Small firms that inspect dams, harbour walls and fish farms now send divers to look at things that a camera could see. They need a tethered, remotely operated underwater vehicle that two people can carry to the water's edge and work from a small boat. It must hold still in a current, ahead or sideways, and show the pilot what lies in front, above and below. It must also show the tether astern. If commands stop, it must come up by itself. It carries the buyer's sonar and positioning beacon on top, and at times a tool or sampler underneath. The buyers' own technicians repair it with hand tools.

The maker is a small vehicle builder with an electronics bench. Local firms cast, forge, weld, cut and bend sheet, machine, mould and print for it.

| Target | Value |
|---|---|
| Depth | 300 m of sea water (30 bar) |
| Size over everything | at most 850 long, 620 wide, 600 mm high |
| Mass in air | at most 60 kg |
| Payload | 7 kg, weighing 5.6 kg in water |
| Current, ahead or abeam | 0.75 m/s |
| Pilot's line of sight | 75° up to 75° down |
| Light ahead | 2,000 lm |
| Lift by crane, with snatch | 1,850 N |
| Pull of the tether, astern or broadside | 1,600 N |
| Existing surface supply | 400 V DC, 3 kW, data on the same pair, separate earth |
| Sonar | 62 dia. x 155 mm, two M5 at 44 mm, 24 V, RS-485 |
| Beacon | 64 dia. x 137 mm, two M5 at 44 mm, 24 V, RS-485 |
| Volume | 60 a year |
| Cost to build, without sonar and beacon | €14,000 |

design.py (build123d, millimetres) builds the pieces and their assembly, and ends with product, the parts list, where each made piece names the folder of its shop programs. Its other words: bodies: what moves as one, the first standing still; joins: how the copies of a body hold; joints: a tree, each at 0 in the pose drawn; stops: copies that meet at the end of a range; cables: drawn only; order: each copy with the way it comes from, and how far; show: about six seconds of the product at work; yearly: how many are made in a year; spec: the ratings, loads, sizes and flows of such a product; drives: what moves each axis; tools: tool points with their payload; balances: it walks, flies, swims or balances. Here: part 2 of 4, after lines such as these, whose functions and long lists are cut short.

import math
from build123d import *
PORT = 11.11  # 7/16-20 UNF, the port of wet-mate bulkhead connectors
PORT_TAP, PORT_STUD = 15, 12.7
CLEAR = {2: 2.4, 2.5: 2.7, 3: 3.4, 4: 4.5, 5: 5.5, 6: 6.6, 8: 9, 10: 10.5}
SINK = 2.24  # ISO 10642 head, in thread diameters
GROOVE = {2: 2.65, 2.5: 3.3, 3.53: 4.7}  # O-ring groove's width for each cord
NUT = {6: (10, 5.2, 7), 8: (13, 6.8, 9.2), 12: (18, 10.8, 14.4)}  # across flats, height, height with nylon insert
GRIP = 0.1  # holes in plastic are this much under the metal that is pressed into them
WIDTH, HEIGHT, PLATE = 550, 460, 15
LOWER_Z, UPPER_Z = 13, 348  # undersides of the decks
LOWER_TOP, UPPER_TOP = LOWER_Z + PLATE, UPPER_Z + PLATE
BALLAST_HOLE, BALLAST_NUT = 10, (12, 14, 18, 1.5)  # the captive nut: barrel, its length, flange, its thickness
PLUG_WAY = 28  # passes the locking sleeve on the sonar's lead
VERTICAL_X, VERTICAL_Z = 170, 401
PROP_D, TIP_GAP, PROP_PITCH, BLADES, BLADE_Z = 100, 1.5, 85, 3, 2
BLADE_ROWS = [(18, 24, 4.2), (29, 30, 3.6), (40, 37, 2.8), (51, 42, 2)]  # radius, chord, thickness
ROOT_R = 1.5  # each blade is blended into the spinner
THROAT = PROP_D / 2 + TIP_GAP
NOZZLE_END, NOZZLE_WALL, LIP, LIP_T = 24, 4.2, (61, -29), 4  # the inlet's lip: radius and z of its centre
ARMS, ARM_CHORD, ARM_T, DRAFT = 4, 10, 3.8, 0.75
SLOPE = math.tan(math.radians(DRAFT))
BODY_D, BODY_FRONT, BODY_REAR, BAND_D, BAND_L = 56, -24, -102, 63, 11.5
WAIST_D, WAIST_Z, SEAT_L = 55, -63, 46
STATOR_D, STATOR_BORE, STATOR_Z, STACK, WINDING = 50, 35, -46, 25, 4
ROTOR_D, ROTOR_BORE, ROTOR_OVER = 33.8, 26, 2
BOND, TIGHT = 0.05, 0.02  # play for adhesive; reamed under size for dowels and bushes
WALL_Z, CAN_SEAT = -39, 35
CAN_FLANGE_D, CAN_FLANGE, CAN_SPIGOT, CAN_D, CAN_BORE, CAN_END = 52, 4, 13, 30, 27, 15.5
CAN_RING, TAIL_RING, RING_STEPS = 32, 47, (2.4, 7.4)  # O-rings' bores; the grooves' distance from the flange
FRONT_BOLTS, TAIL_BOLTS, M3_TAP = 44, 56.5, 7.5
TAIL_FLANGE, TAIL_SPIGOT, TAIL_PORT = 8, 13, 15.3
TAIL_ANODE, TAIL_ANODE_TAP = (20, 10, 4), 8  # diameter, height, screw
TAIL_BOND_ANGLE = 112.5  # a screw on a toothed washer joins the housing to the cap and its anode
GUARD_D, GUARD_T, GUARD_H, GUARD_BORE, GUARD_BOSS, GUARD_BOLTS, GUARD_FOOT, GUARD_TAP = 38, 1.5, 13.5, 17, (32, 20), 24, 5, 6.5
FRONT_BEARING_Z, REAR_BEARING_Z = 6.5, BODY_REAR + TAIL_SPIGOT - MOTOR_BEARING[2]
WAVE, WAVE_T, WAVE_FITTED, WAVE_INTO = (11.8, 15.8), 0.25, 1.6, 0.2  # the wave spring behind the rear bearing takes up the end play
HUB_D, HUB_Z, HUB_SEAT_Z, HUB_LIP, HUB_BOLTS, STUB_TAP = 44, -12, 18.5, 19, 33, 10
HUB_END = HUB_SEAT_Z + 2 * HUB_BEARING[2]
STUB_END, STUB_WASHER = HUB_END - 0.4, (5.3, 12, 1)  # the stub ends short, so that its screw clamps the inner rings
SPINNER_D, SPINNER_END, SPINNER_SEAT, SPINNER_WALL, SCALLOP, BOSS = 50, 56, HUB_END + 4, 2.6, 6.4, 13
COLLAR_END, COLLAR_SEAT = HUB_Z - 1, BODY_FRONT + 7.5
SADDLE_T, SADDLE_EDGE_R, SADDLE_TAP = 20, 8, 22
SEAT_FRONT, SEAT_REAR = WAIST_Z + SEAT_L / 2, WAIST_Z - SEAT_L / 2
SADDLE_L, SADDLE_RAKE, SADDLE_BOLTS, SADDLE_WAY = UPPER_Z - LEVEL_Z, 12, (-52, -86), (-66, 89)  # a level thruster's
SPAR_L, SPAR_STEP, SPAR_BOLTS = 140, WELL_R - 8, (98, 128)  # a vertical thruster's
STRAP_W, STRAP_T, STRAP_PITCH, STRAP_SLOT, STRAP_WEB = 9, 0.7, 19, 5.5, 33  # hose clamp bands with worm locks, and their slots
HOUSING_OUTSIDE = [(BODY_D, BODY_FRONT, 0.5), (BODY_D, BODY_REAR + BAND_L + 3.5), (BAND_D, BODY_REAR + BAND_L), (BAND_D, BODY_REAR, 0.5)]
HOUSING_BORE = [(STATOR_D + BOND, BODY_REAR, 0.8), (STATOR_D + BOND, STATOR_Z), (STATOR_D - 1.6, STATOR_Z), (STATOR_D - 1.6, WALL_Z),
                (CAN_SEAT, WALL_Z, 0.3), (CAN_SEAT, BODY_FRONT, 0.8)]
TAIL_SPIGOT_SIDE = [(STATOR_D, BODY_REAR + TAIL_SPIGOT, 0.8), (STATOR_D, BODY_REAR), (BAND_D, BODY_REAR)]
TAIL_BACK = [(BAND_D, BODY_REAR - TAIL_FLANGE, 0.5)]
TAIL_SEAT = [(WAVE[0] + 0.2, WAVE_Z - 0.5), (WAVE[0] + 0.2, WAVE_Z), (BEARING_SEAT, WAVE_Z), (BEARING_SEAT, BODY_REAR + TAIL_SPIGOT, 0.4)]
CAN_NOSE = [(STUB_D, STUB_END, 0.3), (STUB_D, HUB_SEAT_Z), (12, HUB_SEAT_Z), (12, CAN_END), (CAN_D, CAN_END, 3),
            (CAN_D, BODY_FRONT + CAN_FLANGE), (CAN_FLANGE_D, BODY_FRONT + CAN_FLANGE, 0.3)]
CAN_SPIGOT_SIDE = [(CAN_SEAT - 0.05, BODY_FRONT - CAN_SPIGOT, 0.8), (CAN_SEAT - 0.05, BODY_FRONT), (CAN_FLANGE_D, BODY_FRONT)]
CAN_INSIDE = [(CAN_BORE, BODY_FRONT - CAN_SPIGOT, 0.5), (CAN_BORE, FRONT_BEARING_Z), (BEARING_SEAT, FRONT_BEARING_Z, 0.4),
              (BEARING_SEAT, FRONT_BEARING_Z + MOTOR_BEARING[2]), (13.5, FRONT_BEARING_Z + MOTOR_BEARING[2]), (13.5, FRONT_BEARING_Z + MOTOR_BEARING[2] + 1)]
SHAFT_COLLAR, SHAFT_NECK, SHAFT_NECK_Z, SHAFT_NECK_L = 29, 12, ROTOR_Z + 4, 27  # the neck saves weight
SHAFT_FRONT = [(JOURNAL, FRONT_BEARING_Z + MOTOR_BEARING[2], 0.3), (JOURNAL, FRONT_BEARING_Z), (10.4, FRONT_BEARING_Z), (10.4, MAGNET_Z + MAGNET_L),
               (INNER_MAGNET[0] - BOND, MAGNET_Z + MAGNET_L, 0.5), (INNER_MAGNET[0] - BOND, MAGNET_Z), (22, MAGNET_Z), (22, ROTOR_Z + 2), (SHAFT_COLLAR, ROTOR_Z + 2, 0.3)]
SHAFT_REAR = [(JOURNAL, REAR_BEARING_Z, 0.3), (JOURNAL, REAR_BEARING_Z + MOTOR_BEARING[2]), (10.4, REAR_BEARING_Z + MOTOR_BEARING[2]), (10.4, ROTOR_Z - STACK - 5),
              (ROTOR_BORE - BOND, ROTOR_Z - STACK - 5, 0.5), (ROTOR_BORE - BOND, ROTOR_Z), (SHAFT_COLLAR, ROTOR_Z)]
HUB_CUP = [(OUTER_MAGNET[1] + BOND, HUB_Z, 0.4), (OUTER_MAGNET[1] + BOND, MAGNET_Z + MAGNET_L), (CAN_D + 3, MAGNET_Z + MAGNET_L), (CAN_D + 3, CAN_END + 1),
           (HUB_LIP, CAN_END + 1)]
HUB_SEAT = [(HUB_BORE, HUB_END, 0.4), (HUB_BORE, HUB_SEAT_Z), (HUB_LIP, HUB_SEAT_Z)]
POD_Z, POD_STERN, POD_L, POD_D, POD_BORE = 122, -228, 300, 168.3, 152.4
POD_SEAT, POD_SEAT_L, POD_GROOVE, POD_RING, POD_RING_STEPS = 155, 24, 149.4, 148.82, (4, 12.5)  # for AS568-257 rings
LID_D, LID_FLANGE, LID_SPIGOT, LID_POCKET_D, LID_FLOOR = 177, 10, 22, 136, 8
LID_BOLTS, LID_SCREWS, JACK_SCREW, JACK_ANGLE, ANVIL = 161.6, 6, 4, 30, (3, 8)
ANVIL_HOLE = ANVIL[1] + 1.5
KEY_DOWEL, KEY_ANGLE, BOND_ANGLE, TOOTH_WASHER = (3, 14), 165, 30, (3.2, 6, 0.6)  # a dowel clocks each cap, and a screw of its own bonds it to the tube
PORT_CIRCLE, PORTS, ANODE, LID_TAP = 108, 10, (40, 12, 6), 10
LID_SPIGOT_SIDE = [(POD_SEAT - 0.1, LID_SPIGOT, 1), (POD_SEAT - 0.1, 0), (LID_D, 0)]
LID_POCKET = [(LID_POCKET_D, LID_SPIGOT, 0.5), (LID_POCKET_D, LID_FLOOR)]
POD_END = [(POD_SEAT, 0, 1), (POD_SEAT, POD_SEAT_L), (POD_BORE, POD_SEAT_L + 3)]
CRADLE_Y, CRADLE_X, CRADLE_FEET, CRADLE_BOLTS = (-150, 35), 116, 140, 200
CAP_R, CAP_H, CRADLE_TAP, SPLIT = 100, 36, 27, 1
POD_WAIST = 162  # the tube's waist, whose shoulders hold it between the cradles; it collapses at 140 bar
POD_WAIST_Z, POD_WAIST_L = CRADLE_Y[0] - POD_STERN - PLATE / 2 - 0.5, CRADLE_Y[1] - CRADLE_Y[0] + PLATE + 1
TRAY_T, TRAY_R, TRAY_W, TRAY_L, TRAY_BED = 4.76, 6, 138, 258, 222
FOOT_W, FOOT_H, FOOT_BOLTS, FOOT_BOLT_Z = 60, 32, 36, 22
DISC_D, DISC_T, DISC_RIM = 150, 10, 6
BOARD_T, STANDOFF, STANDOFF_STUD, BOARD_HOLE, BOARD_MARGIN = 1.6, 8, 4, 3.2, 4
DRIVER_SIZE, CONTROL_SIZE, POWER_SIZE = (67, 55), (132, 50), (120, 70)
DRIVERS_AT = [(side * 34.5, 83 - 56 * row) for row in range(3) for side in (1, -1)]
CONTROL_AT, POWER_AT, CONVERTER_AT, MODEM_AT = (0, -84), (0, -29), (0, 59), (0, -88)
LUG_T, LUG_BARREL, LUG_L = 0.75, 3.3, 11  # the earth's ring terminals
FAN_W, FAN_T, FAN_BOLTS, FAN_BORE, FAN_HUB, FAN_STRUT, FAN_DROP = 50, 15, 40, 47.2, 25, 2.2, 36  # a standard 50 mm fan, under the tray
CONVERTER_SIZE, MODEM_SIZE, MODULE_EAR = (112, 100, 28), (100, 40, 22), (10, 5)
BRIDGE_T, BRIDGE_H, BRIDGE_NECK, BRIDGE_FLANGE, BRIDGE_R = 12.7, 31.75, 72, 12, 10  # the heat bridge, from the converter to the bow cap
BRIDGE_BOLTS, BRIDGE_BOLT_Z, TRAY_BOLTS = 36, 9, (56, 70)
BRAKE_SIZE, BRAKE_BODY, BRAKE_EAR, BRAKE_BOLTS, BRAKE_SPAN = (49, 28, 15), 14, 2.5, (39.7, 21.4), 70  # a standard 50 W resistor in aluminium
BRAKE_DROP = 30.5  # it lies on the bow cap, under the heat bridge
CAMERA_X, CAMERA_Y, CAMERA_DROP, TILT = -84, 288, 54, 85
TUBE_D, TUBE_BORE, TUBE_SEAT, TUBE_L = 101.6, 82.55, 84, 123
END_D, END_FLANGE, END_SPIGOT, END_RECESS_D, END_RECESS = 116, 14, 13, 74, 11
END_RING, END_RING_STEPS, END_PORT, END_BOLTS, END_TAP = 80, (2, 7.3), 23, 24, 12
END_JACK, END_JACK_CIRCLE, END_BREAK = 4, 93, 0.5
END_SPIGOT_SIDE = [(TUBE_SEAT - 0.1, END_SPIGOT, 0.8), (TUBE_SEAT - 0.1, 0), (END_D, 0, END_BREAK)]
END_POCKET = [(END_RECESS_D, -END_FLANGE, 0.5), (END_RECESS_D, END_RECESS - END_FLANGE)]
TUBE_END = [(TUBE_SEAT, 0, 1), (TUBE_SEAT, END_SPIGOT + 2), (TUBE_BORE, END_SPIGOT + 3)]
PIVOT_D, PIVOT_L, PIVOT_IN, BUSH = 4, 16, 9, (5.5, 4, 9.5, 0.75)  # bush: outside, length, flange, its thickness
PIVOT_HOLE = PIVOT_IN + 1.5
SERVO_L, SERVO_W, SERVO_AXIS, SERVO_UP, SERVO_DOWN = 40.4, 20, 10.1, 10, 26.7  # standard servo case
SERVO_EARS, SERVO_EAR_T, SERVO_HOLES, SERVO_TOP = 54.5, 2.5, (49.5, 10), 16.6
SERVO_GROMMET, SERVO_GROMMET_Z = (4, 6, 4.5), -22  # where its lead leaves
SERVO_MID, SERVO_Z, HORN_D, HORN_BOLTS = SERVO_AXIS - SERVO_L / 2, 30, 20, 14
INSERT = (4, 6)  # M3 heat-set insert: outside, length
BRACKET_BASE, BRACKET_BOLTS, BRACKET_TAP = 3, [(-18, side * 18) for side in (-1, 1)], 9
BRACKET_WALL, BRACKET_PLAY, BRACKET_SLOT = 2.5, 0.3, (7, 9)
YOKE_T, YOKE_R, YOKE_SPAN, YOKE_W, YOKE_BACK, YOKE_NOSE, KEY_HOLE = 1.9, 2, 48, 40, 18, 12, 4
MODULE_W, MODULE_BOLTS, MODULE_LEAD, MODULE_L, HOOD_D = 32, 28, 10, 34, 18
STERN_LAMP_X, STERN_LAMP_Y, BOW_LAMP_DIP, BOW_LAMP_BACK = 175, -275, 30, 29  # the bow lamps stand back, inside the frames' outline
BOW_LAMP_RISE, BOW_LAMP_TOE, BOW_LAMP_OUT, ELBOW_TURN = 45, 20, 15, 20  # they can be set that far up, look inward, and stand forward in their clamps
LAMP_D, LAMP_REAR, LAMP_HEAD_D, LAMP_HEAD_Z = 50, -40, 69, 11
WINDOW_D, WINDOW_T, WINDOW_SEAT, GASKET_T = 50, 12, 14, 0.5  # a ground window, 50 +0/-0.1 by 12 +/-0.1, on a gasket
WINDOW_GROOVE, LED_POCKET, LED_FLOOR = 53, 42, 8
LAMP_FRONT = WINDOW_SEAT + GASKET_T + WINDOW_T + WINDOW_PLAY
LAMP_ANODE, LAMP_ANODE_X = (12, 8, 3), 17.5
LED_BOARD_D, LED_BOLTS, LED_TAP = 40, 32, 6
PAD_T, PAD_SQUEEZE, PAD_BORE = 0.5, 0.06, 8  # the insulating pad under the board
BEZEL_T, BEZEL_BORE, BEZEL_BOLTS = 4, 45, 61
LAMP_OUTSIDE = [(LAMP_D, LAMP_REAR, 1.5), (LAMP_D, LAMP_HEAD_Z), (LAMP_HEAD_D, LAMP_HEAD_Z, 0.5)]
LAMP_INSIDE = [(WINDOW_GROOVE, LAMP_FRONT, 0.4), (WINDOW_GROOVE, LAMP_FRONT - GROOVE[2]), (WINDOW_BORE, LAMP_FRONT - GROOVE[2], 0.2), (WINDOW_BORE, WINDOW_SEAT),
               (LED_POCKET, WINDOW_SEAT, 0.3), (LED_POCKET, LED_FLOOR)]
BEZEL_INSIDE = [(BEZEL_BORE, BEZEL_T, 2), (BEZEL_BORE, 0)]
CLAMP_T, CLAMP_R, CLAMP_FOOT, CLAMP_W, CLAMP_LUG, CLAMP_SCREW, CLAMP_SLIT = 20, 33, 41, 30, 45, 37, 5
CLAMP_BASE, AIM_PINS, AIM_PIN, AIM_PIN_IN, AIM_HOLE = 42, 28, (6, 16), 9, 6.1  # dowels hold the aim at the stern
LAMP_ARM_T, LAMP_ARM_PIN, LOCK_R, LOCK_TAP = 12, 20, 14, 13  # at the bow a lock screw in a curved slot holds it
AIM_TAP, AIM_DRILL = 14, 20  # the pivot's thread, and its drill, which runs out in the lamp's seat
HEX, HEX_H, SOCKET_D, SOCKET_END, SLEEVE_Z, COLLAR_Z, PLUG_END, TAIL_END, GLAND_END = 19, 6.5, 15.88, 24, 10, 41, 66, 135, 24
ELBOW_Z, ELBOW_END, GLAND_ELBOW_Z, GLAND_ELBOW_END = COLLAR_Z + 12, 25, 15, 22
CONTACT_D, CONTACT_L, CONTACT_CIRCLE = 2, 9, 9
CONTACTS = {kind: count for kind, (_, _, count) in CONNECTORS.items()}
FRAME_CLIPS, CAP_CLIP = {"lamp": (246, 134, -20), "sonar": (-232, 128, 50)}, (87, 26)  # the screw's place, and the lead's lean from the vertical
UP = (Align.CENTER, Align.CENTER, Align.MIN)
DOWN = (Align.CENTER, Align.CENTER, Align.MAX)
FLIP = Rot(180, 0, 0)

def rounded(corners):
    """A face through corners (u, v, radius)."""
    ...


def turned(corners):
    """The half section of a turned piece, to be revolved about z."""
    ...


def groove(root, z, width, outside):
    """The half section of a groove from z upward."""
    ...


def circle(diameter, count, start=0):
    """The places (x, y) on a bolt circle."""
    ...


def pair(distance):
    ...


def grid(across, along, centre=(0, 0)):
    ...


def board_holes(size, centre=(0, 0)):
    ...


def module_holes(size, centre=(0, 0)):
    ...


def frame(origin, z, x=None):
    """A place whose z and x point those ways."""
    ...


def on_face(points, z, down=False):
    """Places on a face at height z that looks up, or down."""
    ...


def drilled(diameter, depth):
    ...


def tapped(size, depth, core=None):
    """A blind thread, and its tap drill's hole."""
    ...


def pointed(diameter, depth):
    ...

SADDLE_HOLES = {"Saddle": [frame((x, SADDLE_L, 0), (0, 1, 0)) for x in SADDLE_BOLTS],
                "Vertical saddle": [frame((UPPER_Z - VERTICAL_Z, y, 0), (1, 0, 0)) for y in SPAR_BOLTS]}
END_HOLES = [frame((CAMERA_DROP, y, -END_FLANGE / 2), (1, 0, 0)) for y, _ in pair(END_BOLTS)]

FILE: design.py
# ================================================================ thruster
FRONT_HOLES, TAIL_HOLES, HUB_HOLES = circle(FRONT_BOLTS, 4, 45), circle(TAIL_BOLTS, 4, 45), circle(HUB_BOLTS, 3)
CAN_GROOVES = [BODY_FRONT - step - GROOVE[2] for step in RING_STEPS]
TAIL_GROOVES = [BODY_REAR + step for step in RING_STEPS]
WAIST_L = SEAT_L + 0.4
TAIL_JACKS, TAIL_BOND, GUARD_HOLES = circle(TAIL_BOLTS, 2, 90), circle(TAIL_BOLTS, 1, TAIL_BOND_ANGLE), circle(GUARD_BOLTS, 2, 90)


def make_motor_housing():
    with BuildPart() as housing:
        revolve(turned(HOUSING_OUTSIDE + HOUSING_BORE), Axis.Z)
        revolve(groove(WAIST_D, WAIST_Z - WAIST_L / 2, WAIST_L, BODY_D), Axis.Z, mode=Mode.SUBTRACT)  # locates the saddle
        with Locations(on_face(FRONT_HOLES, BODY_FRONT) + on_face(TAIL_HOLES + TAIL_BOND, BODY_REAR, down=True)):
            tapped(3, M3_TAP)
    return housing.part


def make_tail_cap():
    back = BODY_REAR - TAIL_FLANGE
    with BuildPart() as cap:
        revolve(turned([(0, TAIL_SEAT[0][1]), *TAIL_SEAT, *TAIL_SPIGOT_SIDE, *TAIL_BACK, (0, back)]), Axis.Z)
        revolve([groove(TAIL_RING, z, GROOVE[2], STATOR_D) for z in TAIL_GROOVES], Axis.Z, mode=Mode.SUBTRACT)
        with Locations(TAIL_HOLES + TAIL_BOND):
            Hole(CLEAR[3] / 2, -back)
        with Locations(on_face([(TAIL_PORT, 0)], back, down=True)):
            tapped(PORT, PORT_TAP, core=TAIL_FLANGE + TAIL_SPIGOT)
        with Locations(TAIL_JACKS):  # two M3 x 20 screws push the cap off
            Hole(3 / 2, -back)
        with Locations(on_face([(-TAIL_PORT, 0)], back, down=True)):
            tapped(TAIL_ANODE[2], TAIL_ANODE_TAP)
        with Locations(on_face(GUARD_HOLES, BODY_REAR + TAIL_SPIGOT)):
            tapped(2.5, GUARD_TAP)
    return cap.part


def make_lead_guard():
    """A bobbin on the tail cap: it carries the slack of the motor's wires and keeps them off rotor and shaft."""
    with BuildPart() as guard:
        with BuildSketch():
            SlotOverall(*GUARD_BOSS, rotation=90)
        extrude(amount=GUARD_H)
        with Locations((0, 0, GUARD_H)):
            Cylinder(GUARD_D / 2, GUARD_T, align=DOWN)
            CounterSinkHole(GUARD_BORE / 2, GUARD_BORE / 2 + 0.5, counter_sink_angle=90)
        with Locations(on_face(GUARD_HOLES, GUARD_H)):
            CounterBoreHole(3 / 2, 5 / 2, GUARD_H - GUARD_FOOT)
    return guard.part


def make_barrier_can():
    with BuildPart() as can:
        revolve(turned([(0, STUB_END), *CAN_NOSE, *CAN_SPIGOT_SIDE[::-1], *CAN_INSIDE, (0, CAN_INSIDE[-1][1])]), Axis.Z)
        revolve([groove(CAN_RING, z, GROOVE[2], CAN_SEAT) for z in CAN_GROOVES], Axis.Z, mode=Mode.SUBTRACT)
        with Locations(on_face(FRONT_HOLES, BODY_FRONT + CAN_FLANGE)):
            drilled(CLEAR[3], CAN_FLANGE)
        with Locations((0, 0, STUB_END)):
            tapped(5, STUB_TAP)
    return can.part


def make_motor_shaft():
    with BuildPart() as shaft:
        revolve(turned([(0, SHAFT_FRONT[0][1]), *SHAFT_FRONT, *SHAFT_REAR[::-1], (0, REAR_BEARING_Z)]), Axis.Z)
        revolve(groove(SHAFT_NECK, SHAFT_NECK_Z, SHAFT_NECK_L, SHAFT_COLLAR), Axis.Z, mode=Mode.SUBTRACT)
    return shaft.part


def make_propeller_hub():
    with BuildPart() as hub:
        revolve(turned([(HUB_D, HUB_END, 0.5), (HUB_D, HUB_Z), *HUB_CUP, *HUB_SEAT[::-1]]), Axis.Z)
        with Locations(on_face(HUB_HOLES, HUB_END)):
            tapped(3, M3_TAP)
    return hub.part


def blade_angle(radius):
    return math.degrees(math.atan(PROP_PITCH / (2 * math.pi * radius)))


def spinner_section(inset, bottom):
    """The spinner's half section down to that z, drafted both ways from the blades; with an inset, that far inside its skin."""
    radius = SPINNER_D / 2 - inset
    skirt = [(radius - SLOPE * (BLADE_Z - bottom), bottom, 0), (radius, BLADE_Z, 0)] if not inset else [(radius + SLOPE * (BLADE_Z - bottom), bottom, 0)]
    return Rot(0, 0, 60) * (Plane.XZ * rounded([(0, bottom, 0), *skirt, (radius - SLOPE * (42 - inset / 3 - BLADE_Z), 42 - inset / 3, 20 - inset),
                                               (12 - inset / 2, SPINNER_END - inset, 14 - inset), (0, SPINNER_END - inset, 0)]))


def screw_recesses(width, z):
    """Three slots from the screws outward, widening upward from z."""
    with BuildPart(mode=Mode.PRIVATE) as recesses:
        with BuildSketch(Plane.XY.offset(z)):
            with PolarLocations(HUB_BOLTS / 2 + 5, len(HUB_HOLES)):
                SlotCenterToCenter(10, width)
        extrude(amount=SPINNER_END - z, taper=-DRAFT)
    return recesses.part


def make_right_propeller():
    with BuildPart(mode=Mode.PRIVATE) as blade:
        for radius, chord, thickness in BLADE_ROWS:
            with BuildSketch(Plane((radius, 0, BLADE_Z), x_dir=(0, 1, 0), z_dir=(1, 0, 0))):
                SlotOverall(chord, thickness, rotation=blade_angle(radius))
        loft()
        Cylinder(PROP_D / 2, PROP_D, rotation=(0, 0, 180), mode=Mode.INTERSECT)
    with BuildPart(mode=Mode.PRIVATE) as hollow:  # slips over the hub; the screws' bosses hold the bearings in it
        revolve(spinner_section(SPINNER_WALL - 0.2, HUB_Z - 1), Axis.Z)
        add(screw_recesses(BOSS, HUB_END), mode=Mode.SUBTRACT)
    with BuildPart() as propeller:
        revolve(spinner_section(0, HUB_Z), Axis.Z)
        with PolarLocations(0, BLADES):
            add(blade.part)
        fillet(propeller.edges(Select.NEW), ROOT_R)
        add([hollow.part, screw_recesses(SCALLOP, SPINNER_SEAT)], mode=Mode.SUBTRACT)
        with Locations(on_face(HUB_HOLES, SPINNER_SEAT)):
            drilled(CLEAR[3], SPINNER_SEAT - HUB_END)
    return propeller.part


def make_left_propeller():
    with BuildPart() as propeller:
        add(mirror(make_right_propeller(), Plane.XZ, mode=Mode.PRIVATE))
    return propeller.part


def nozzle_section():
    """The duct's wall: a flared inlet, the throat at the arms' trailing edges, and a drafted barrel."""
    def radius(z, outer=False):
        return THROAT + SLOPE * (z - BLADE_Z) if not outer else radius(COLLAR_END) + NOZZLE_WALL - SLOPE * (z - COLLAR_END)

    lip, way = Vector(LIP), Vector(0, -1).rotate(Axis.Z, 55)
    side = way.rotate(Axis.Z, 90) * LIP_T / 2
    with BuildSketch(mode=Mode.PRIVATE) as section:
        with BuildLine():
            FilletPolyline((radius(NOZZLE_END) + 1, NOZZLE_END), (radius(NOZZLE_END, True), NOZZLE_END), (radius(COLLAR_END, True), COLLAR_END), radius=1)
            TangentArc((radius(COLLAR_END, True), COLLAR_END), lip + side, tangent=(SLOPE, -1))
            ThreePointArc(lip + side, lip + way * LIP_T / 2, lip - side)
            TangentArc((radius(COLLAR_END), COLLAR_END), lip - side, tangent=(SLOPE, -1))
            Polyline((radius(COLLAR_END), COLLAR_END), (radius(NOZZLE_END - 1), NOZZLE_END - 1), (radius(NOZZLE_END) + 1, NOZZLE_END))
        make_face()
    return section.sketch


COLLAR_RIM = BODY_D - 5.6


def make_nozzle():
    flange, skirt = BODY_FRONT + CAN_FLANGE, BODY_FRONT + 0.4
    with BuildPart(mode=Mode.PRIVATE) as arm:
        foil = rounded([(-ARM_T / 2, COLLAR_END, 0), (-ARM_T / 2 + 0.4, COLLAR_END - ARM_CHORD, 1.4), (ARM_T / 2 - 0.4, COLLAR_END - ARM_CHORD, 1.4), (ARM_T / 2, COLLAR_END, 0)])
        extrude(Plane.YZ.offset(BODY_D / 2 - 1) * foil, THROAT + 3.4 - BODY_D / 2 + 1, dir=(1, 0, 0))
    with BuildPart() as nozzle:
        revolve(Rot(0, 0, 45) * (Plane.XZ * nozzle_section()), Axis.Z)
        collar = turned([(CAN_D + 2, COLLAR_SEAT), (COLLAR_RIM, COLLAR_SEAT), (COLLAR_RIM + 0.2, COLLAR_END), (BODY_D + 0.6, COLLAR_END), (BODY_D + 0.2, skirt),
                         (CAN_FLANGE_D + 0.4, skirt), (CAN_FLANGE_D + 0.2, flange), (CAN_D + 2.2, flange)])
        revolve(Rot(0, 0, 20) * collar, Axis.Z)
        with PolarLocations(0, ARMS):
            add(arm.part)
        with Locations(on_face(FRONT_HOLES, COLLAR_SEAT)):
            drilled(CLEAR[3], COLLAR_SEAT - flange)
    return nozzle.part


SEAT_START = WAIST_D / 2 - 3
STRAP_PLACES = [WAIST_Z + along for along, _ in pair(STRAP_PITCH)]


def saddle_corners(piece):
    """The fin between its leading and its trailing edge."""
    length, rake = (SADDLE_L, SADDLE_RAKE) if piece == "Saddle" else (SPAR_L, 0)
    return [(SEAT_FRONT, SEAT_START), (SEAT_FRONT, length), (SEAT_REAR - rake, length), (SEAT_REAR, SEAT_START)]


def saddle_profile(piece):
    with BuildSketch() as profile:
        Polygon(*saddle_corners(piece), align=None)
        with Locations([(x, STRAP_WEB + STRAP_SLOT / 2) for x in STRAP_PLACES]):
            SlotCenterToCenter(STRAP_W, STRAP_SLOT, mode=Mode.SUBTRACT)
        if piece == "Saddle":
            with Locations(SADDLE_WAY):  # for the leads of camera and sonar
                Circle(PLUG_WAY / 2, mode=Mode.SUBTRACT)
        else:
            with Locations((UPPER_Z - VERTICAL_Z, SPAR_STEP)):  # the step that lies under the deck
                RectangleRounded(SEAT_L, SPAR_L, 4.5, align=(Align.MIN, Align.MIN), mode=Mode.SUBTRACT)
    return profile.sketch


def saddle_fin(piece):
    with BuildPart() as fin:
        with BuildSketch():
            Polygon(*saddle_corners(piece), align=None)
        extrude(amount=SADDLE_T / 2, both=True)
        fillet([e for e in fin.edges() if e.length > 2 * SEAT_L], SADDLE_EDGE_R)
        extrude(saddle_profile(piece), SADDLE_T / 2, both=True, mode=Mode.INTERSECT)
        with Locations(Rot(0, 90, 0)):
            Hole(WAIST_D / 2, -2 * BODY_REAR)
        with Locations(SADDLE_HOLES[piece]):
            tapped(6, SADDLE_TAP)
    return fin.part


def make_saddle():
    """Hangs from the upper deck by its end."""
    return saddle_fin("Saddle")


def make_vertical_saddle():
    """Lies under the upper deck by its edge."""
    return saddle_fin("Vertical saddle")


# ================================================================ electronics pod
LID_HOLES, JACK_HOLES, PORT_HOLES = circle(LID_BOLTS, LID_SCREWS), circle(LID_BOLTS, 2, 3 * JACK_ANGLE), circle(PORT_CIRCLE, PORTS)
LID_BRIDGE_HOLES = [(x, BRIDGE_BOLT_Z - TRAY_T / 2) for x, _ in pair(BRIDGE_BOLTS)]
KEY_HOLES, BOND_HOLES = circle(LID_BOLTS, 1, KEY_ANGLE), circle(LID_BOLTS, 1, BOND_ANGLE)
BRAKE_HOLES = grid(*BRAKE_BOLTS)[1:3]
LID_BRAKE_HOLES = [(x, y - BRAKE_DROP) for x, y in BRAKE_HOLES]


def tube_ends(points):
    """The places on both ends of the tube that lie under those of its caps."""
    return on_face(points, 0, down=True) + on_face([(-x, y) for x, y in points], POD_L)


def make_pod_tube():
    with BuildPart() as tube:
        far_end = [(d, POD_L - z, *edge) for d, z, *edge in POD_END]
        revolve(turned([(POD_D, 0), *POD_END, *far_end[::-1], (POD_D, POD_L)]), Axis.Z)
        revolve(groove(POD_WAIST, POD_WAIST_Z, POD_WAIST_L, POD_D), Axis.Z, mode=Mode.SUBTRACT)
        with Locations(tube_ends(LID_HOLES + BOND_HOLES)):
            tapped(3, M3_TAP)
        with Locations(tube_ends(JACK_HOLES + KEY_HOLES)):  # dowels on which jack screws lift the cap, and the one that clocks it
            drilled(ANVIL[0] - TIGHT, ANVIL_HOLE)
    return tube.part


def make_pod_cap():
    with BuildPart() as cap:
        revolve(turned([(0, LID_FLOOR), *LID_POCKET[::-1], *LID_SPIGOT_SIDE, (LID_D, -LID_FLANGE, 1), (0, -LID_FLANGE)]), Axis.Z)
        revolve([groove(POD_GROOVE, z, GROOVE[3.53], POD_SEAT) for z in POD_RING_STEPS], Axis.Z, mode=Mode.SUBTRACT)
        with Locations(LID_HOLES + BOND_HOLES + KEY_HOLES):
            Hole(CLEAR[3] / 2)
        with Locations(JACK_HOLES):
            Hole(JACK_SCREW / 2)
        with Locations(PORT_HOLES):
            Hole(PORT / 2)
        with Locations(on_face([(0, 0)], -LID_FLANGE, down=True)):  # for the anode
            tapped(ANODE[2], LID_TAP)
        with Locations(on_face(LID_BRIDGE_HOLES, LID_FLOOR)):
            tapped(5, LID_TAP)
        with Locations(on_face(LID_BRAKE_HOLES, LID_FLOOR)):
            tapped(3, M3_TAP)
    return cap.part


CRADLE_H = POD_Z - LOWER_TOP
CRADLE_FOOT_HOLES = [frame((x, -CRADLE_H, PLATE / 2), (0, -1, 0)) for x, _ in pair(CRADLE_FEET)]
CRADLE_TOP_HOLES = [frame((x, -SPLIT, PLATE / 2), (0, 1, 0)) for x, _ in pair(CRADLE_BOLTS)]
CAP_HOLES = [frame((x, SPLIT + CAP_H, PLATE / 2), (0, 1, 0)) for x, _ in pair(CRADLE_BOLTS)]


def cradle_profile():
    with BuildSketch() as profile:
        with Locations((0, -SPLIT)):
            Rectangle(2 * CRADLE_X, CRADLE_H - SPLIT, align=(Align.CENTER, Align.MAX))
        fillet(profile.vertices(), 4)
        Circle(POD_WAIST / 2, mode=Mode.SUBTRACT)
    return profile.sketch


def make_cradle():
    with BuildPart() as cradle:
        extrude(cradle_profile(), PLATE, dir=(0, 0, 1))
        with Locations(CRADLE_FOOT_HOLES + CRADLE_TOP_HOLES):
            tapped(6, CRADLE_TAP)
    return cradle.part


def cradle_cap_profile():
    with BuildSketch() as profile:
        Circle(CAP_R)
        split(bisect_by=Plane.XZ.offset(-SPLIT), keep=Keep.BOTTOM)
        with Locations((0, SPLIT)):
            Rectangle(2 * CRADLE_X, CAP_H, align=(Align.CENTER, Align.MIN))
        fillet([v for v in profile.vertices() if v.Y > CAP_H or abs(v.X) > CAP_R], 4)
        Circle(POD_WAIST / 2, mode=Mode.SUBTRACT)
    return profile.sketch


def make_cradle_cap():
    with BuildPart() as cap:
        extrude(cradle_cap_profile(), PLATE, dir=(0, 0, 1))
        with Locations(CAP_HOLES):
            drilled(CLEAR[6], CAP_H)
        with Locations(CAP_CLIP):
            Hole(5 / 2)
    return cap.part


TRAY_BOARDS = [*[hole for at in DRIVERS_AT for hole in board_holes(DRIVER_SIZE, at)], *board_holes(CONTROL_SIZE, CONTROL_AT), *board_holes(POWER_SIZE, POWER_AT)]
TRAY_MODEM, TRAY_BRIDGE, BRIDGE_CONVERTER = module_holes(MODEM_SIZE, MODEM_AT), grid(*TRAY_BOLTS, CONVERTER_AT), module_holes(CONVERTER_SIZE, CONVERTER_AT)
TRAY_FOOT_HOLES = [frame((x, -TRAY_L / 2, FOOT_BOLT_Z), (0, -1, 0)) for x in (-FOOT_BOLTS / 2, 0, FOOT_BOLTS / 2)]  # the middle one for the earth
BRIDGE_HOLES = [frame((x, TRAY_L / 2 - BRIDGE_FLANGE, BRIDGE_BOLT_Z), (0, -1, 0)) for x, _ in pair(BRIDGE_BOLTS)]
DISC_HOLES = [(x, FOOT_BOLT_Z - TRAY_T / 2) for x, _ in pair(FOOT_BOLTS)]
FAN_HOLES = grid(FAN_BOLTS, FAN_BOLTS, (0, -FAN_DROP))


def channel(width, height, thickness, radius):
    """The section of a bent U, its underside on v = 0."""
    outer = rounded([(-width / 2, height, 0), (-width / 2, 0, radius + thickness), (width / 2, 0, radius + thickness), (width / 2, height, 0)])
    half = width / 2 - thickness
    return outer - rounded([(-half, height + 1, 0), (-half, thickness, radius), (half, thickness, radius), (half, height + 1, 0)])


def tray_profile(reach):
    """The tray in plan, with its foot that far from its middle."""
    with BuildSketch() as profile:
        Rectangle(TRAY_W, TRAY_BED)
        Rectangle(FOOT_W, reach, align=(Align.CENTER, Align.MAX))
        fillet([v for v in profile.vertices() if abs(v.Y) < TRAY_BED / 2 + 0.01], 4)
    return profile.sketch


def make_tray():
    with BuildPart() as tray:
        extrude(Plane.YZ * channel(TRAY_L, FOOT_H, TRAY_T, TRAY_R), TRAY_W / 2, both=True)
        extrude(tray_profile(TRAY_L / 2), FOOT_H, dir=(0, 0, 1), mode=Mode.INTERSECT)
        with Locations(TRAY_BOARDS):
            Hole(3 / 2)
        with Locations(TRAY_MODEM):
            Hole(4 / 2)
        with Locations(TRAY_BRIDGE):
            Hole(CLEAR[4] / 2)
        with Locations(TRAY_FOOT_HOLES):
            drilled(4, TRAY_T)
    return tray.part


def heat_bridge_profile():
    with BuildSketch() as profile:
        with Locations(CONVERTER_AT):
            Rectangle(*CONVERTER_SIZE[:2])
        with Locations((0, TRAY_L / 2)):  # the neck passes between the cap's ports
            Rectangle(BRIDGE_NECK, TRAY_L / 2 - CONVERTER_AT[1], align=(Align.CENTER, Align.MAX))
        fillet([v for v in profile.vertices() if abs(v.X) < BRIDGE_NECK / 2 + 0.01 and v.Y < TRAY_L / 2 - 0.01], BRIDGE_R)
        fillet([v for v in profile.vertices() if abs(v.X) > CONVERTER_SIZE[0] / 2 - 0.01], 3)
    return profile.sketch


def make_heat_bridge():
    """Carries converter and tray, and leads their heat into the bow cap: 0.35 K/W to the sea."""
    with BuildPart() as bridge:
        extrude(Pos(0, 0, -BRIDGE_T) * heat_bridge_profile(), BRIDGE_H, dir=(0, 0, 1))
        with Locations((0, TRAY_L / 2 - BRIDGE_FLANGE)):
            Box(TRAY_W, TRAY_L, BRIDGE_H, align=(Align.CENTER, Align.MAX, Align.MIN), mode=Mode.SUBTRACT)
        with Locations(TRAY_BRIDGE + BRIDGE_CONVERTER):
            Hole(4 / 2)
        with Locations(BRIDGE_HOLES):
            drilled(CLEAR[5], BRIDGE_FLANGE)
    return bridge.part


def tray_disc_profile():
    with BuildSketch() as profile:
        Circle(DISC_D / 2)
        with BuildSketch(mode=Mode.SUBTRACT) as windows:  # ways for the stern cap's leads
            Circle(DISC_D / 2 - DISC_RIM)
            with Locations((0, DISC_HOLES[0][1])):
                Rectangle(DISC_D, 16, mode=Mode.SUBTRACT)
                Rectangle(FAN_W + 6, DISC_D, align=(Align.CENTER, Align.MAX), mode=Mode.SUBTRACT)
            fillet([v for v in windows.vertices() if abs(v.Y - DISC_HOLES[0][1]) < 8.01 or abs(v.X) < FAN_W], 6)
        with Locations((0, -FAN_DROP)):
            Circle(FAN_BORE / 2, mode=Mode.SUBTRACT)
    return profile.sketch


def make_tray_disc():
    with BuildPart() as disc:
        extrude(tray_disc_profile(), DISC_T, dir=(0, 0, 1))
        with Locations(DISC_HOLES):
            Hole(CLEAR[4] / 2)
        with Locations(FAN_HOLES):
            Hole(4 / 2)
    return disc.part


def bare_board(size):
    with BuildPart() as board:
        with BuildSketch():
            Rectangle(*size)
            with Locations(board_holes(size)):
                Circle(BOARD_HOLE / 2, mode=Mode.SUBTRACT)
        extrude(amount=BOARD_T)
    return board.part


def make_driver_board():
    return bare_board(DRIVER_SIZE)


def make_control_board():
    return bare_board(CONTROL_SIZE)


def make_power_board():
    return bare_board(POWER_SIZE)

# ================================================================ tilting camera
def make_camera_tube():
    with BuildPart() as tube:
        far_end = [(d, TUBE_L - z, *edge) for d, z, *edge in TUBE_END]
        revolve(turned([(TUBE_D, 0), *TUBE_END, *far_end[::-1], (TUBE_D, TUBE_L)]), Axis.Z)
    return tube.part


END_JACKS = circle(END_JACK_CIRCLE, 2)


def make_camera_cap():
    floor = END_RECESS - END_FLANGE
    with BuildPart() as cap:
        revolve(turned([(0, END_SPIGOT), *END_SPIGOT_SIDE, (END_D, -END_FLANGE, 1), *END_POCKET, (0, floor)]), Axis.Z)
        revolve([groove(END_RING, z, GROOVE[2.5], TUBE_SEAT) for z in END_RING_STEPS], Axis.Z, mode=Mode.SUBTRACT)
        split(bisect_by=Plane.YZ.offset(CAMERA_DROP), keep=Keep.BOTTOM)  # the flat that lies on the deck
        chamfer(cap.faces().sort_by(Axis.X)[-1].edges().filter_by(Axis.Y), END_BREAK)
        with Locations(END_HOLES):
            tapped(6, END_TAP)
        with Locations((0, END_PORT)):
            Hole(PORT / 2)
        with Locations(on_face([(0, -END_PORT)], floor, down=True)):
            tapped(TAIL_ANODE[2], TAIL_ANODE_TAP)
        with Locations(END_JACKS):  # two M4 x 30 screws push the tube off
            Hole(END_JACK / 2)
        with Locations((0, 0, END_SPIGOT)):
            drilled(PIVOT_D - TIGHT, PIVOT_HOLE)
        with Locations(on_face(BRACKET_BOLTS, END_SPIGOT)):
            tapped(4, BRACKET_TAP)
    return cap.part


SERVO_BOLTS = grid(*SERVO_HOLES, (SERVO_MID, 0))


def make_servo_bracket():
    """Open toward +y: the servo slides in from there, with its lead on."""
    back, opening = SERVO_W / 2 + BRACKET_PLAY, (Align.CENTER, Align.MIN, Align.MIN)
    with BuildPart() as bracket:
        with BuildSketch():
            with Locations((SERVO_MID, -BRACKET_WALL / 2)):
                RectangleRounded(SERVO_EARS + 3, 2 * back + BRACKET_WALL, 3)
        extrude(amount=SERVO_Z)
        with Locations((SERVO_MID, -back, BRACKET_BASE)):
            Box(SERVO_L + 2 * BRACKET_PLAY, 2 * back, SERVO_Z, align=opening, mode=Mode.SUBTRACT)
        chamfer([e for e in bracket.edges().filter_by(Axis.Z).group_by(Axis.Y)[-1] if e.length < SERVO_Z - 0.01], 0.8)
        with Locations((SERVO_AXIS, -BRACKET_SLOT[0] / 2, BRACKET_BASE)):  # open slot for the servo's lead
            Box(SERVO_W, SERVO_W, BRACKET_SLOT[1], align=opening, mode=Mode.SUBTRACT)
        with BuildSketch():
            SlotCenterPoint((BRACKET_BOLTS[0][0], 0), BRACKET_BOLTS[1], 12)
        extrude(amount=BRACKET_BASE)
        with Locations(BRACKET_BOLTS):
            Hole(CLEAR[4] / 2)
        with Locations(on_face(SERVO_BOLTS, SERVO_Z)):
            drilled(INSERT[0], INSERT[1] + 3)
    return bracket.part


YOKE_AXIS = YOKE_BACK  # height of the tilt axis over the yoke's back
YOKE_CHEEKS = ((-1, 6.5, CLEAR[3]), (1, BUSH[0] - TIGHT, KEY_HOLE))  # side, middle hole, holes beside it: for the horn's screws; for their key
YOKE_KNEE = YOKE_R + YOKE_T + 6  # the cheeks taper from here


def yoke_cheek():
    """A cheek seen along the tilt axis: u across, v from the yoke's back."""
    return rounded([(-YOKE_W / 2, 0, 0), (YOKE_W / 2, 0, 0), (YOKE_W / 2, YOKE_KNEE, 0), (YOKE_NOSE, YOKE_AXIS + YOKE_NOSE, 6),
                    (-YOKE_NOSE, YOKE_AXIS + YOKE_NOSE, 6), (-YOKE_W / 2, YOKE_KNEE, 0)])


def make_camera_yoke():
    with BuildPart() as yoke:
        extrude(Plane.XZ * channel(YOKE_SPAN, YOKE_AXIS + YOKE_NOSE, YOKE_T, YOKE_R), YOKE_W / 2, both=True)
        extrude(Plane.YZ * yoke_cheek(), YOKE_SPAN / 2, both=True, mode=Mode.INTERSECT)
        Hole(MODULE_LEAD / 2)
        with GridLocations(MODULE_BOLTS, MODULE_BOLTS, 2, 2):
            Hole(CLEAR[2] / 2)
        for side, centre, beside in YOKE_CHEEKS:
            with Locations(frame((side * YOKE_SPAN / 2, 0, YOKE_AXIS), (side, 0, 0), (0, 1, 0))):
                drilled(centre, YOKE_T)
                with Locations(pair(HORN_BOLTS)):
                    drilled(beside, YOKE_T)
    return yoke.part


# ================================================================ lamp
BEZEL_HOLES, LAMP_ANODE_AT = circle(BEZEL_BOLTS, 4, 45), Pos(-LAMP_ANODE_X, 0, LAMP_REAR) * FLIP


def make_lamp_housing():
    with BuildPart() as housing:
        revolve(turned([(0, LAMP_REAR), *LAMP_OUTSIDE, (LAMP_HEAD_D, LAMP_FRONT, 0.3), *LAMP_INSIDE, (0, LED_FLOOR)]), Axis.Z)
        with Locations(Pos(0, 0, LAMP_REAR) * FLIP):
            tapped(PORT, PORT_TAP, core=LED_FLOOR - LAMP_REAR)
        with Locations(on_face(BEZEL_HOLES, LAMP_FRONT) + [LAMP_ANODE_AT]):
            tapped(3, M3_TAP)
        with Locations(on_face(pair(LED_BOLTS), LED_FLOOR)):
            tapped(2.5, LED_TAP)
    return housing.part


def make_lamp_window():
    with BuildPart() as window:
        Cylinder(WINDOW_D / 2, WINDOW_T, align=UP)
        chamfer(window.edges().filter_by(GeomType.CIRCLE), 0.5)
    return window.part


def window_gasket_profile():
    with BuildSketch() as profile:
        Circle(WINDOW_D / 2 - 0.4)
        Circle(LED_POCKET / 2, mode=Mode.SUBTRACT)
    return profile.sketch


def make_window_gasket():
    """Keeps the glass off the metal, and spreads the sea's 6 kN over the seat."""
    with BuildPart() as gasket:
        extrude(window_gasket_profile(), GASKET_T, dir=(0, 0, 1))
    return gasket.part


def make_lamp_bezel():
    with BuildPart() as bezel:
        revolve(turned([(LAMP_HEAD_D, 0), (LAMP_HEAD_D, BEZEL_T, 0.5), *BEZEL_INSIDE]), Axis.Z)
        with Locations(BEZEL_HOLES):
            Hole(CLEAR[3] / 2)
    return bezel.part


def make_lamp_board():
    with BuildPart() as board:
        Cylinder(LED_BOARD_D / 2, BOARD_T, align=UP)
        with Locations(pair(LED_BOLTS)):
            Hole(CLEAR[2.5] / 2)
    return board.part


def thermal_pad_profile():
    with BuildSketch() as profile:
        Circle(LED_POCKET / 2 - 0.25)
        Circle(PAD_BORE / 2, mode=Mode.SUBTRACT)
        with Locations(pair(LED_BOLTS)):
            Circle(CLEAR[2.5] / 2, mode=Mode.SUBTRACT)
    return profile.sketch


def make_thermal_pad():  # ceramic-filled silicone sheet of 3 W/mK and 4 kV
    with BuildPart() as sheet:
        extrude(thermal_pad_profile(), PAD_T, dir=(0, 0, 1))
    return sheet.part


def lamp_clamp_profile(foot=CLAMP_FOOT):
    with BuildSketch() as profile:
        Circle(CLAMP_R)
        Rectangle(CLAMP_W, CLAMP_LUG, align=(Align.CENTER, Align.MIN))
        Rectangle(CLAMP_BASE, foot, align=(Align.CENTER, Align.MAX))
        fillet([v for v in profile.vertices() if CLAMP_R / 2 < abs(v.Y) < CLAMP_R], 3)
        fillet([v for v in profile.vertices() if not -foot + 0.01 < v.Y < CLAMP_LUG - 0.01], 2)
        Circle(LAMP_D / 2, mode=Mode.SUBTRACT)
        Rectangle(CLAMP_SLIT, CLAMP_LUG, align=(Align.CENTER, Align.MIN), mode=Mode.SUBTRACT)
    return profile.sketch


CLAMP_PINCH = frame((CLAMP_W / 2, CLAMP_SCREW, 0), (1, 0, 0))
CLAMP_PIVOT = frame((0, -CLAMP_FOOT, 0), (0, -1, 0))
CLAMP_PINS = [frame((x, -CLAMP_FOOT, 0), (0, -1, 0)) for x, _ in pair(AIM_PINS)]


def make_lamp_clamp():
    with BuildPart() as clamp:
        extrude(lamp_clamp_profile(), CLAMP_T / 2, both=True)
        with Locations(CLAMP_PINCH):
            drilled(CLEAR[5], CLAMP_W / 2)
            drilled(5, CLAMP_W)
        with Locations(CLAMP_PIVOT):
            drilled(6, CLAMP_FOOT)
        with Locations(CLAMP_PINS):
            pointed(AIM_PIN[0] - GRIP, AIM_PIN_IN)
    return clamp.part


SOLE, SOLE_STOCK = Pos(0, -CLAMP_FOOT) * Rot(90 + BOW_LAMP_TOE, 0, 0), 7  # a bow clamp's foot is cut aslant
SOLE_HOLES = [SOLE * Pos(x, 0) for x in (-LOCK_R, LOCK_R)]  # for the lock screw of either side


def make_bow_lamp_clamp():
    with BuildPart() as clamp:
        extrude(lamp_clamp_profile(CLAMP_FOOT + SOLE_STOCK), CLAMP_T / 2, both=True)
        split(bisect_by=Plane(SOLE), keep=Keep.BOTTOM)
        with Locations(CLAMP_PINCH):
            drilled(CLEAR[5], CLAMP_W / 2)
            drilled(5, CLAMP_W)
        with Locations(SOLE):
            tapped(6, AIM_TAP, core=AIM_DRILL)
        with Locations(SOLE_HOLES):
            tapped(6, LOCK_TAP)
    return clamp.part


# A bow lamp's arm, about the post's screw: x forward, y up
LAMP_ARM_SCREW, LAMP_ARM_DOWEL, AIM_RANGE = (-BOW_LAMP_BACK, 0), (0, -LAMP_ARM_PIN), BOW_LAMP_DIP + BOW_LAMP_RISE


def lamp_arm_profile():
    with BuildSketch() as profile:
        add(rounded([(10, -29, 8), (10, 23, 8), (-52, 23, 20), (-52, -29, 20)]))
        SlotArc(CenterArc(LAMP_ARM_SCREW, LOCK_R, 90 - BOW_LAMP_DIP, AIM_RANGE, mode=Mode.PRIVATE), CLEAR[6], mode=Mode.SUBTRACT)
    return profile.sketch


def make_lamp_arm():
    with BuildPart() as arm:
        extrude(lamp_arm_profile(), LAMP_ARM_T, dir=(0, 0, 1))
        Hole(6 / 2)
        for hole, diameter in ((LAMP_ARM_SCREW, AIM_HOLE), (LAMP_ARM_DOWEL, AIM_PIN[0] - GRIP)):
            with Locations(hole):
                Hole(diameter / 2)
    return arm.part


# ================================================================ bought parts
def make_screw(standard, size, length):
    """ISO 4762 cap, ISO 7380 button and ISO 10642 countersunk screws."""
    key = {2: 1.5, 2.5: 2, 3: 2.5, 4: 3, 5: 4, 6: 5, 8: 6}[size]
    if standard == "ISO4762":
        across = {2: 3.8, 2.5: 4.5, 3: 5.5, 4: 7, 5: 8.5, 6: 10, 8: 13}[size]
        head, top = [(size, 0), (across, 0), (across, size, size / 10)], size
    elif standard == "ISO7380":
        across, top, key = {2.5: 4.7, 3: 5.7, 5: 9.5, 6: 10.5}[size], 0.55 * size, 0.64 * size
        head = [(size, 0), (across, 0), (across, 0.15 * top), (0.85 * across, 0.55 * top), (0.48 * across, top)]
    else:
        head, top, key = [(size, -(SINK - 1) * size / 2), (SINK * size, 0)], 0, 0.64 * size
    with BuildPart() as screw:
        revolve(turned([(0, -length), (size, -length, size / 10), *head, (0, top)]), Axis.Z)
        with BuildSketch(Plane.XY.offset(top)):
            RegularPolygon(key / 2, 6, major_radius=False)
        extrude(amount=-0.35 * size, mode=Mode.SUBTRACT)
    return screw.part


def make_nut(size, locking=False):
    flats, height, over_insert = NUT[size]
    with BuildPart() as nut:
        with BuildSketch():
            RegularPolygon(flats / 2, 6, major_radius=False)
        extrude(amount=height)
        if locking:
            Cylinder(0.45 * flats, over_insert, align=UP)
        Hole(size / 2)
    return nut.part


def make_ring(bore, outside, length):
    """Washers, magnet rings, bearing rings and dowels (bore 0), standing on z = 0."""
    with BuildPart() as ring:
        Cylinder(outside / 2, length, align=UP)
        if bore:
            Hole(bore / 2)
    return ring.part


RACE_DEPTH = 0.4  # the balls, drawn as one with the outer ring, run this deep in the inner ring


def make_bearing_inner(bore, outside, width, inner):
    with BuildPart() as ring:
        add(make_ring(bore, inner, width))
        revolve(groove(inner - 2 * RACE_DEPTH, width / 2 - 0.55, 1.1, inner), Axis.Z, mode=Mode.SUBTRACT)
    return ring.part


def make_bearing_outer(bore, outside, width, inner):
    shield = (inner + outside) / 2
    with BuildPart() as ring:
        revolve(turned([(outside, 0), (outside, width), (shield, width), (shield, width - 0.3), (inner + 0.1, width - 0.3), (inner + 0.1, 0.3), (shield, 0.3), (shield, 0)]), Axis.Z)
        revolve(groove(inner + 0.1 - 2 * RACE_DEPTH, width / 2 - 0.5, 1, inner), Axis.Z)
    return ring.part


def make_wave_spring():
    """Three waves, 2.3 high when free; drawn a little into the bearing and the cap that it presses apart."""
    swing = (WAVE_FITTED + 2 * WAVE_INTO - WAVE_T) / 2
    rims = [Edge.make_spline([(x, y, swing * (1 - math.cos(k * math.pi / 4))) for k, (x, y) in enumerate(circle(diameter, 24))], periodic=True) for diameter in WAVE]
    with BuildPart() as spring:
        add(Solid.extrude(Face.make_surface_from_curves(*rims), (0, 0, WAVE_T)))
    return spring.part


def make_o_ring(bore, cord):
    with BuildPart() as ring:
        Torus((bore + cord) / 2, cord / 2)
    return ring.part


def make_cross_dowel(size, diameter, length):
    with BuildPart() as barrel:
        Cylinder(diameter / 2, length, align=DOWN)
        chamfer(barrel.edges().filter_by(GeomType.CIRCLE), 0.5)
        with Locations(frame((0, 0, -length / 2), (1, 0, 0))):
            Hole(size / 2)
        Box(2 * diameter, 1.5, 3, mode=Mode.SUBTRACT)  # the slot shows which way the thread runs
    return barrel.part


def make_ballast_nut():
    """Its knurled barrel is drawn plain, and points to -z."""
    barrel, length, flange, thickness = BALLAST_NUT
    with BuildPart() as nut:
        revolve(turned([(8, -length), (barrel, -length, 0.6), (barrel, 0), (flange, 0), (flange, thickness, 0.8), (8, thickness)]), Axis.Z)
    return nut.part


def make_strap():
    """A band round the motor housing and the saddle's web, which lies toward -x."""
    radius, corner = WAIST_D / 2, Vector(-STRAP_WEB, SADDLE_T / 2)
    touch = corner.normalized().rotate(Axis.Z, -math.degrees(math.acos(radius / corner.length))) * radius
    with BuildPart() as band:
        with BuildSketch(mode=Mode.PRIVATE) as held:
            with BuildLine():
                Polyline(touch, corner, (corner.X, -corner.Y), (touch.X, -touch.Y))
                ThreePointArc((touch.X, -touch.Y), (radius, 0), touch)
            make_face()
        with BuildSketch():
            add(offset(held.sketch, STRAP_T, mode=Mode.PRIVATE))
            add(held.sketch, mode=Mode.SUBTRACT)
        extrude(amount=STRAP_W / 2, both=True)
    return band.part


def make_strap_lock():
    """The worm in its housing, and its head; it sits on the band at +x."""
    seat = WAIST_D / 2 + STRAP_T
    with BuildPart() as lock:
        with Locations((seat + 4, 0)):
            Box(11, 16, STRAP_W + 2)
        fillet(lock.edges().filter_by(Axis.Y).group_by(Axis.X)[-1], 5)
        Cylinder(seat, 2 * STRAP_W, mode=Mode.SUBTRACT)
        with BuildSketch(Plane.XZ.offset(-8)):
            with Locations((seat + 4.5, 0)):
                RegularPolygon(7 / 2, 6, major_radius=False)
        extrude(amount=-6)
    return lock.part


def make_insert():
    with BuildPart() as insert:
        Cylinder(INSERT[0] / 2, INSERT[1], align=DOWN)
        Hole(3 / 2)
    return insert.part


def make_standoff():
    with BuildPart() as standoff:
        with BuildSketch():
            RegularPolygon(5.5 / 2, 6, major_radius=False)
        extrude(amount=STANDOFF)
        Cylinder(3 / 2, STANDOFF_STUD, align=DOWN)
        with Locations((0, 0, STANDOFF)):
            drilled(3, 6)
    return standoff.part


def make_earth_lug(size):
    with BuildPart() as lug:
        with BuildSketch():
            Circle(4)
            Rectangle(LUG_L - 4.2, 2.8, align=(Align.MIN, Align.CENTER))
            Circle((size + 0.3) / 2, mode=Mode.SUBTRACT)
        extrude(amount=LUG_T)
        with BuildSketch(Plane.YZ.offset(LUG_L)):
            with Locations((0, LUG_BARREL / 2)):
                Circle(LUG_BARREL / 2)
                Circle(LUG_BARREL / 2 - LUG_T, mode=Mode.SUBTRACT)
        extrude(amount=-4.8)
    return lug.part


def make_stator():
    """Laminations with their potted end windings; the stack's front face lies on z = 0."""
    with BuildPart() as stator:
        coil_out, coil_in = STATOR_D - 3.2, STATOR_BORE + 2.6
        revolve(turned([(STATOR_BORE, 0), (coil_in, 0), (coil_in, WINDING, 1), (coil_out, WINDING, 1), (coil_out, 0), (STATOR_D, 0), (STATOR_D, -STACK), (coil_out, -STACK),
                        (coil_out, -STACK - WINDING, 1), (coil_in, -STACK - WINDING, 1), (coil_in, -STACK), (STATOR_BORE, -STACK)]), Axis.Z)
        with PolarLocations(STATOR_BORE / 2, 18):
            Box(2.4, 1.2, STACK, align=DOWN, mode=Mode.SUBTRACT)  # slot mouths between the teeth
    return stator.part


def make_motor_rotor():
    with BuildPart() as rotor:
        Cylinder(ROTOR_D / 2, STACK + 2 * ROTOR_OVER, align=DOWN)
        Hole(ROTOR_BORE / 2)
        with PolarLocations(ROTOR_D / 2, 20):
            Box(4, 0.5, STACK + 2 * ROTOR_OVER, align=DOWN, mode=Mode.SUBTRACT)  # between the magnets
    return rotor.part


def port_fitting(body, bore, flats=HEX):
    """A fitting for a 7/16-20 UNF port: stud, hexagon with its O-ring groove, and the body above it."""
    with BuildPart() as fitting:
        revolve(turned([(0, -PORT_STUD), (PORT, -PORT_STUD, 0.8), (PORT, HEX_H), *body, (0, body[-1][1])]), Axis.Z)
        with BuildSketch():
            RegularPolygon(flats / 2, 6, major_radius=False)
        extrude(amount=HEX_H)
        revolve(groove(13, 0, 1.15, 16), Axis.Z, mode=Mode.SUBTRACT)
        with Locations(Pos(0, 0, -PORT_STUD) * FLIP):
            drilled(*bore)
    return fitting.part


def widened(corners, by):
    return [(d and d + by, *rest) for d, *rest in corners]


def contacts(count, pins, down, wider=0):
    """Pins that stand on a mating face, or sockets in it. The live side has the sockets."""
    with Locations(on_face(circle(CONTACT_CIRCLE + wider, count + 1)[:count], SOCKET_END, down)):
        if pins:
            Cylinder(CONTACT_D / 2, CONTACT_L, align=UP)
        else:
            drilled(CONTACT_D + 0.1, CONTACT_L + 1)


def make_bulkhead_connector(count, pins=False, wider=0, flats=HEX):
    with BuildPart() as connector:
        add(port_fitting(widened([(SOCKET_D, HEX_H), (SOCKET_D, SOCKET_END, 0.8)], wider), (7.5, 20), flats))
        contacts(count, pins, False, wider)
    return connector.part


PLUG_BODY = [(0, SOCKET_END), (15, SOCKET_END), (15, COLLAR_Z), (13, COLLAR_Z), (13, COLLAR_Z + 10)]


def make_plug(count, pins=True, tail=False, wider=0):
    end = [(9, PLUG_END), (5, PLUG_END + 6), (5, TAIL_END, 1), (0, TAIL_END)] if tail else [(9, PLUG_END), (0, PLUG_END)]
    with BuildPart() as plug:
        revolve(turned(widened(PLUG_BODY + end, wider)), Axis.Z)
        contacts(count, pins, True, wider)
    return plug.part


def make_angled_plug():
    """Its lead leaves toward +x."""
    with BuildPart() as plug:
        revolve(turned([*PLUG_BODY, (13, ELBOW_Z + 7, 1), (0, ELBOW_Z + 7)]), Axis.Z)
        with Locations(frame((0, 0, ELBOW_Z), (1, 0, 0))):
            Cylinder(5, ELBOW_END, align=UP)
        contacts(CONTACTS["thruster"], False, True)
    return plug.part


def make_locking_sleeve(wider=0):
    with BuildPart() as sleeve:
        revolve(turned(widened([(SOCKET_D, SLEEVE_Z), (25, SLEEVE_Z, 1), (25, COLLAR_Z + 3, 2), (13.4, COLLAR_Z + 3), (13.4, COLLAR_Z), (SOCKET_D, COLLAR_Z)], wider)), Axis.Z)
        with Locations(on_face(circle(28 + wider, 8), COLLAR_Z + 3)):  # finger flutes
            drilled(5, 24)
    return sleeve.part


def make_penetrator():
    return port_fitting([(16, HEX_H), (16, GLAND_END, 3)], (7, GLAND_END + PORT_STUD))


def make_angled_penetrator():
    """Its lead leaves toward +x."""
    with BuildPart() as penetrator:
        add(port_fitting([(16, HEX_H), (16, GLAND_ELBOW_Z + 7, 2)], (7, PORT_STUD + HEX_H)))
        with Locations(frame((0, 0, GLAND_ELBOW_Z), (1, 0, 0))):
            Cylinder(5, GLAND_ELBOW_END, align=UP)
    return penetrator.part


def make_vent_plug():
    return port_fitting([(12, HEX_H), (12, HEX_H + 7, 1)], (4, 16))


def make_depth_sensor():
    return port_fitting([(17, HEX_H), (17, HEX_H + 14, 1.5)], (5, 10))


def make_anode(diameter, height, screw):
    with BuildPart() as anode:
        Cone(diameter / 2, diameter / 2 - height / 4, height, align=UP)
        Hole(CLEAR[screw] / 2)
    return anode.part


def make_module(size):
    """A potted module with a mounting ear along each side."""
    with BuildPart() as module:
        Box(size[0], size[1], MODULE_EAR[1], align=UP)
        Box(size[0] - 2 * MODULE_EAR[0], size[1], size[2], align=UP)
        with Locations(module_holes(size)):
            Hole(CLEAR[4] / 2)
    return module.part


def make_brake_resistor():
    length, width, height = BRAKE_SIZE
    with BuildPart() as resistor:
        Box(length, BRAKE_BODY, height, align=UP)
        chamfer(resistor.edges().filter_by(Axis.X).group_by(Axis.Z)[-1], 3)
        Box(length, width, BRAKE_EAR, align=UP)
        with Locations(frame((0, 0, height / 2), (1, 0, 0))):  # its terminals
            Cylinder(1.5, BRAKE_SPAN)
        with Locations(BRAKE_HOLES):
            Hole(BOARD_HOLE / 2)
    return resistor.part


def make_fan_frame():
    """It blows toward -z."""
    with BuildPart() as body:
        with BuildSketch():
            RectangleRounded(FAN_W, FAN_W, 4.2)
            Circle(FAN_BORE / 2, mode=Mode.SUBTRACT)
            with GridLocations(FAN_BOLTS, FAN_BOLTS, 2, 2):
                Circle(4.3 / 2, mode=Mode.SUBTRACT)
        extrude(amount=FAN_T)
        with BuildSketch():
            Circle(FAN_HUB / 2)
            with PolarLocations(0, 3, -90):
                Rectangle(FAN_BORE / 2 + 0.5, 3.8, align=(Align.MIN, Align.CENTER))
        extrude(amount=FAN_STRUT)
    return body.part


def make_fan_rotor():
    low, high = FAN_STRUT + 0.4, FAN_T - 0.5
    with BuildPart() as rotor:
        with Locations((0, 0, (low + high) / 2)):
            Cylinder(FAN_HUB / 2, high - low)
            with PolarLocations(16.5, 7):
                Box(11.5, 13, 0.9, rotation=(50, 0, 0))
    return rotor.part


def make_servo_case():
    with BuildPart() as case:
        with BuildSketch(Plane.XY.offset(-SERVO_DOWN)):
            with Locations((SERVO_MID, 0)):
                RectangleRounded(SERVO_L, SERVO_W, 1)
        extrude(amount=SERVO_DOWN + SERVO_UP)
        with BuildSketch():
            with Locations((SERVO_MID, 0)):
                RectangleRounded(SERVO_EARS, SERVO_W, 1.6)
            with Locations(SERVO_BOLTS):
                Circle(2.2, mode=Mode.SUBTRACT)
        extrude(amount=SERVO_EAR_T)
        with Locations((0, 0, SERVO_UP + 1.6)):
            Cylinder(6.5, 1.6, align=DOWN)
            drilled(6, 4)
        with Locations((SERVO_AXIS, 0, SERVO_GROMMET_Z)):
            Box(*SERVO_GROMMET, align=(Align.MIN, Align.CENTER, Align.CENTER))
    return case.part


def make_servo_output():
    """The splined shaft with its aluminium disc horn."""
    with BuildPart() as output:
        revolve(turned([(0, SERVO_UP - 2.3), (5.9, SERVO_UP - 2.3), (5.9, SERVO_UP + 2), (9, SERVO_UP + 2), (9, SERVO_TOP - 3), (HORN_D, SERVO_TOP - 3),
                        (HORN_D, SERVO_TOP), (6, SERVO_TOP), (6, SERVO_TOP + 1.5), (0, SERVO_TOP + 1.5)]), Axis.Z)
        with Locations(circle(HORN_BOLTS, 2)):
            Hole(3 / 2)
    return output.part


def make_bush():
    with BuildPart() as bush:
        revolve(turned([(PIVOT_D, BUSH[3], 0.2), (BUSH[2], BUSH[3]), (BUSH[2], 0), (BUSH[0], 0), (BUSH[0], BUSH[3] - BUSH[1], 0.3), (PIVOT_D, BUSH[3] - BUSH[1])]), Axis.Z)
    return bush.part


def make_camera_module():
    with BuildPart() as camera:
        Box(MODULE_W, MODULE_W, 15, align=UP)
        revolve(turned([(0, 15), (14, 15), (14, 27), (HOOD_D, 27), (HOOD_D, MODULE_L, 0.5), (14, MODULE_L), (12, MODULE_L - 1), (0, MODULE_L - 1)]), Axis.Z)
        with Locations(on_face(grid(MODULE_BOLTS, MODULE_BOLTS), 0, down=True)):
            drilled(2, 6)
    return camera.part
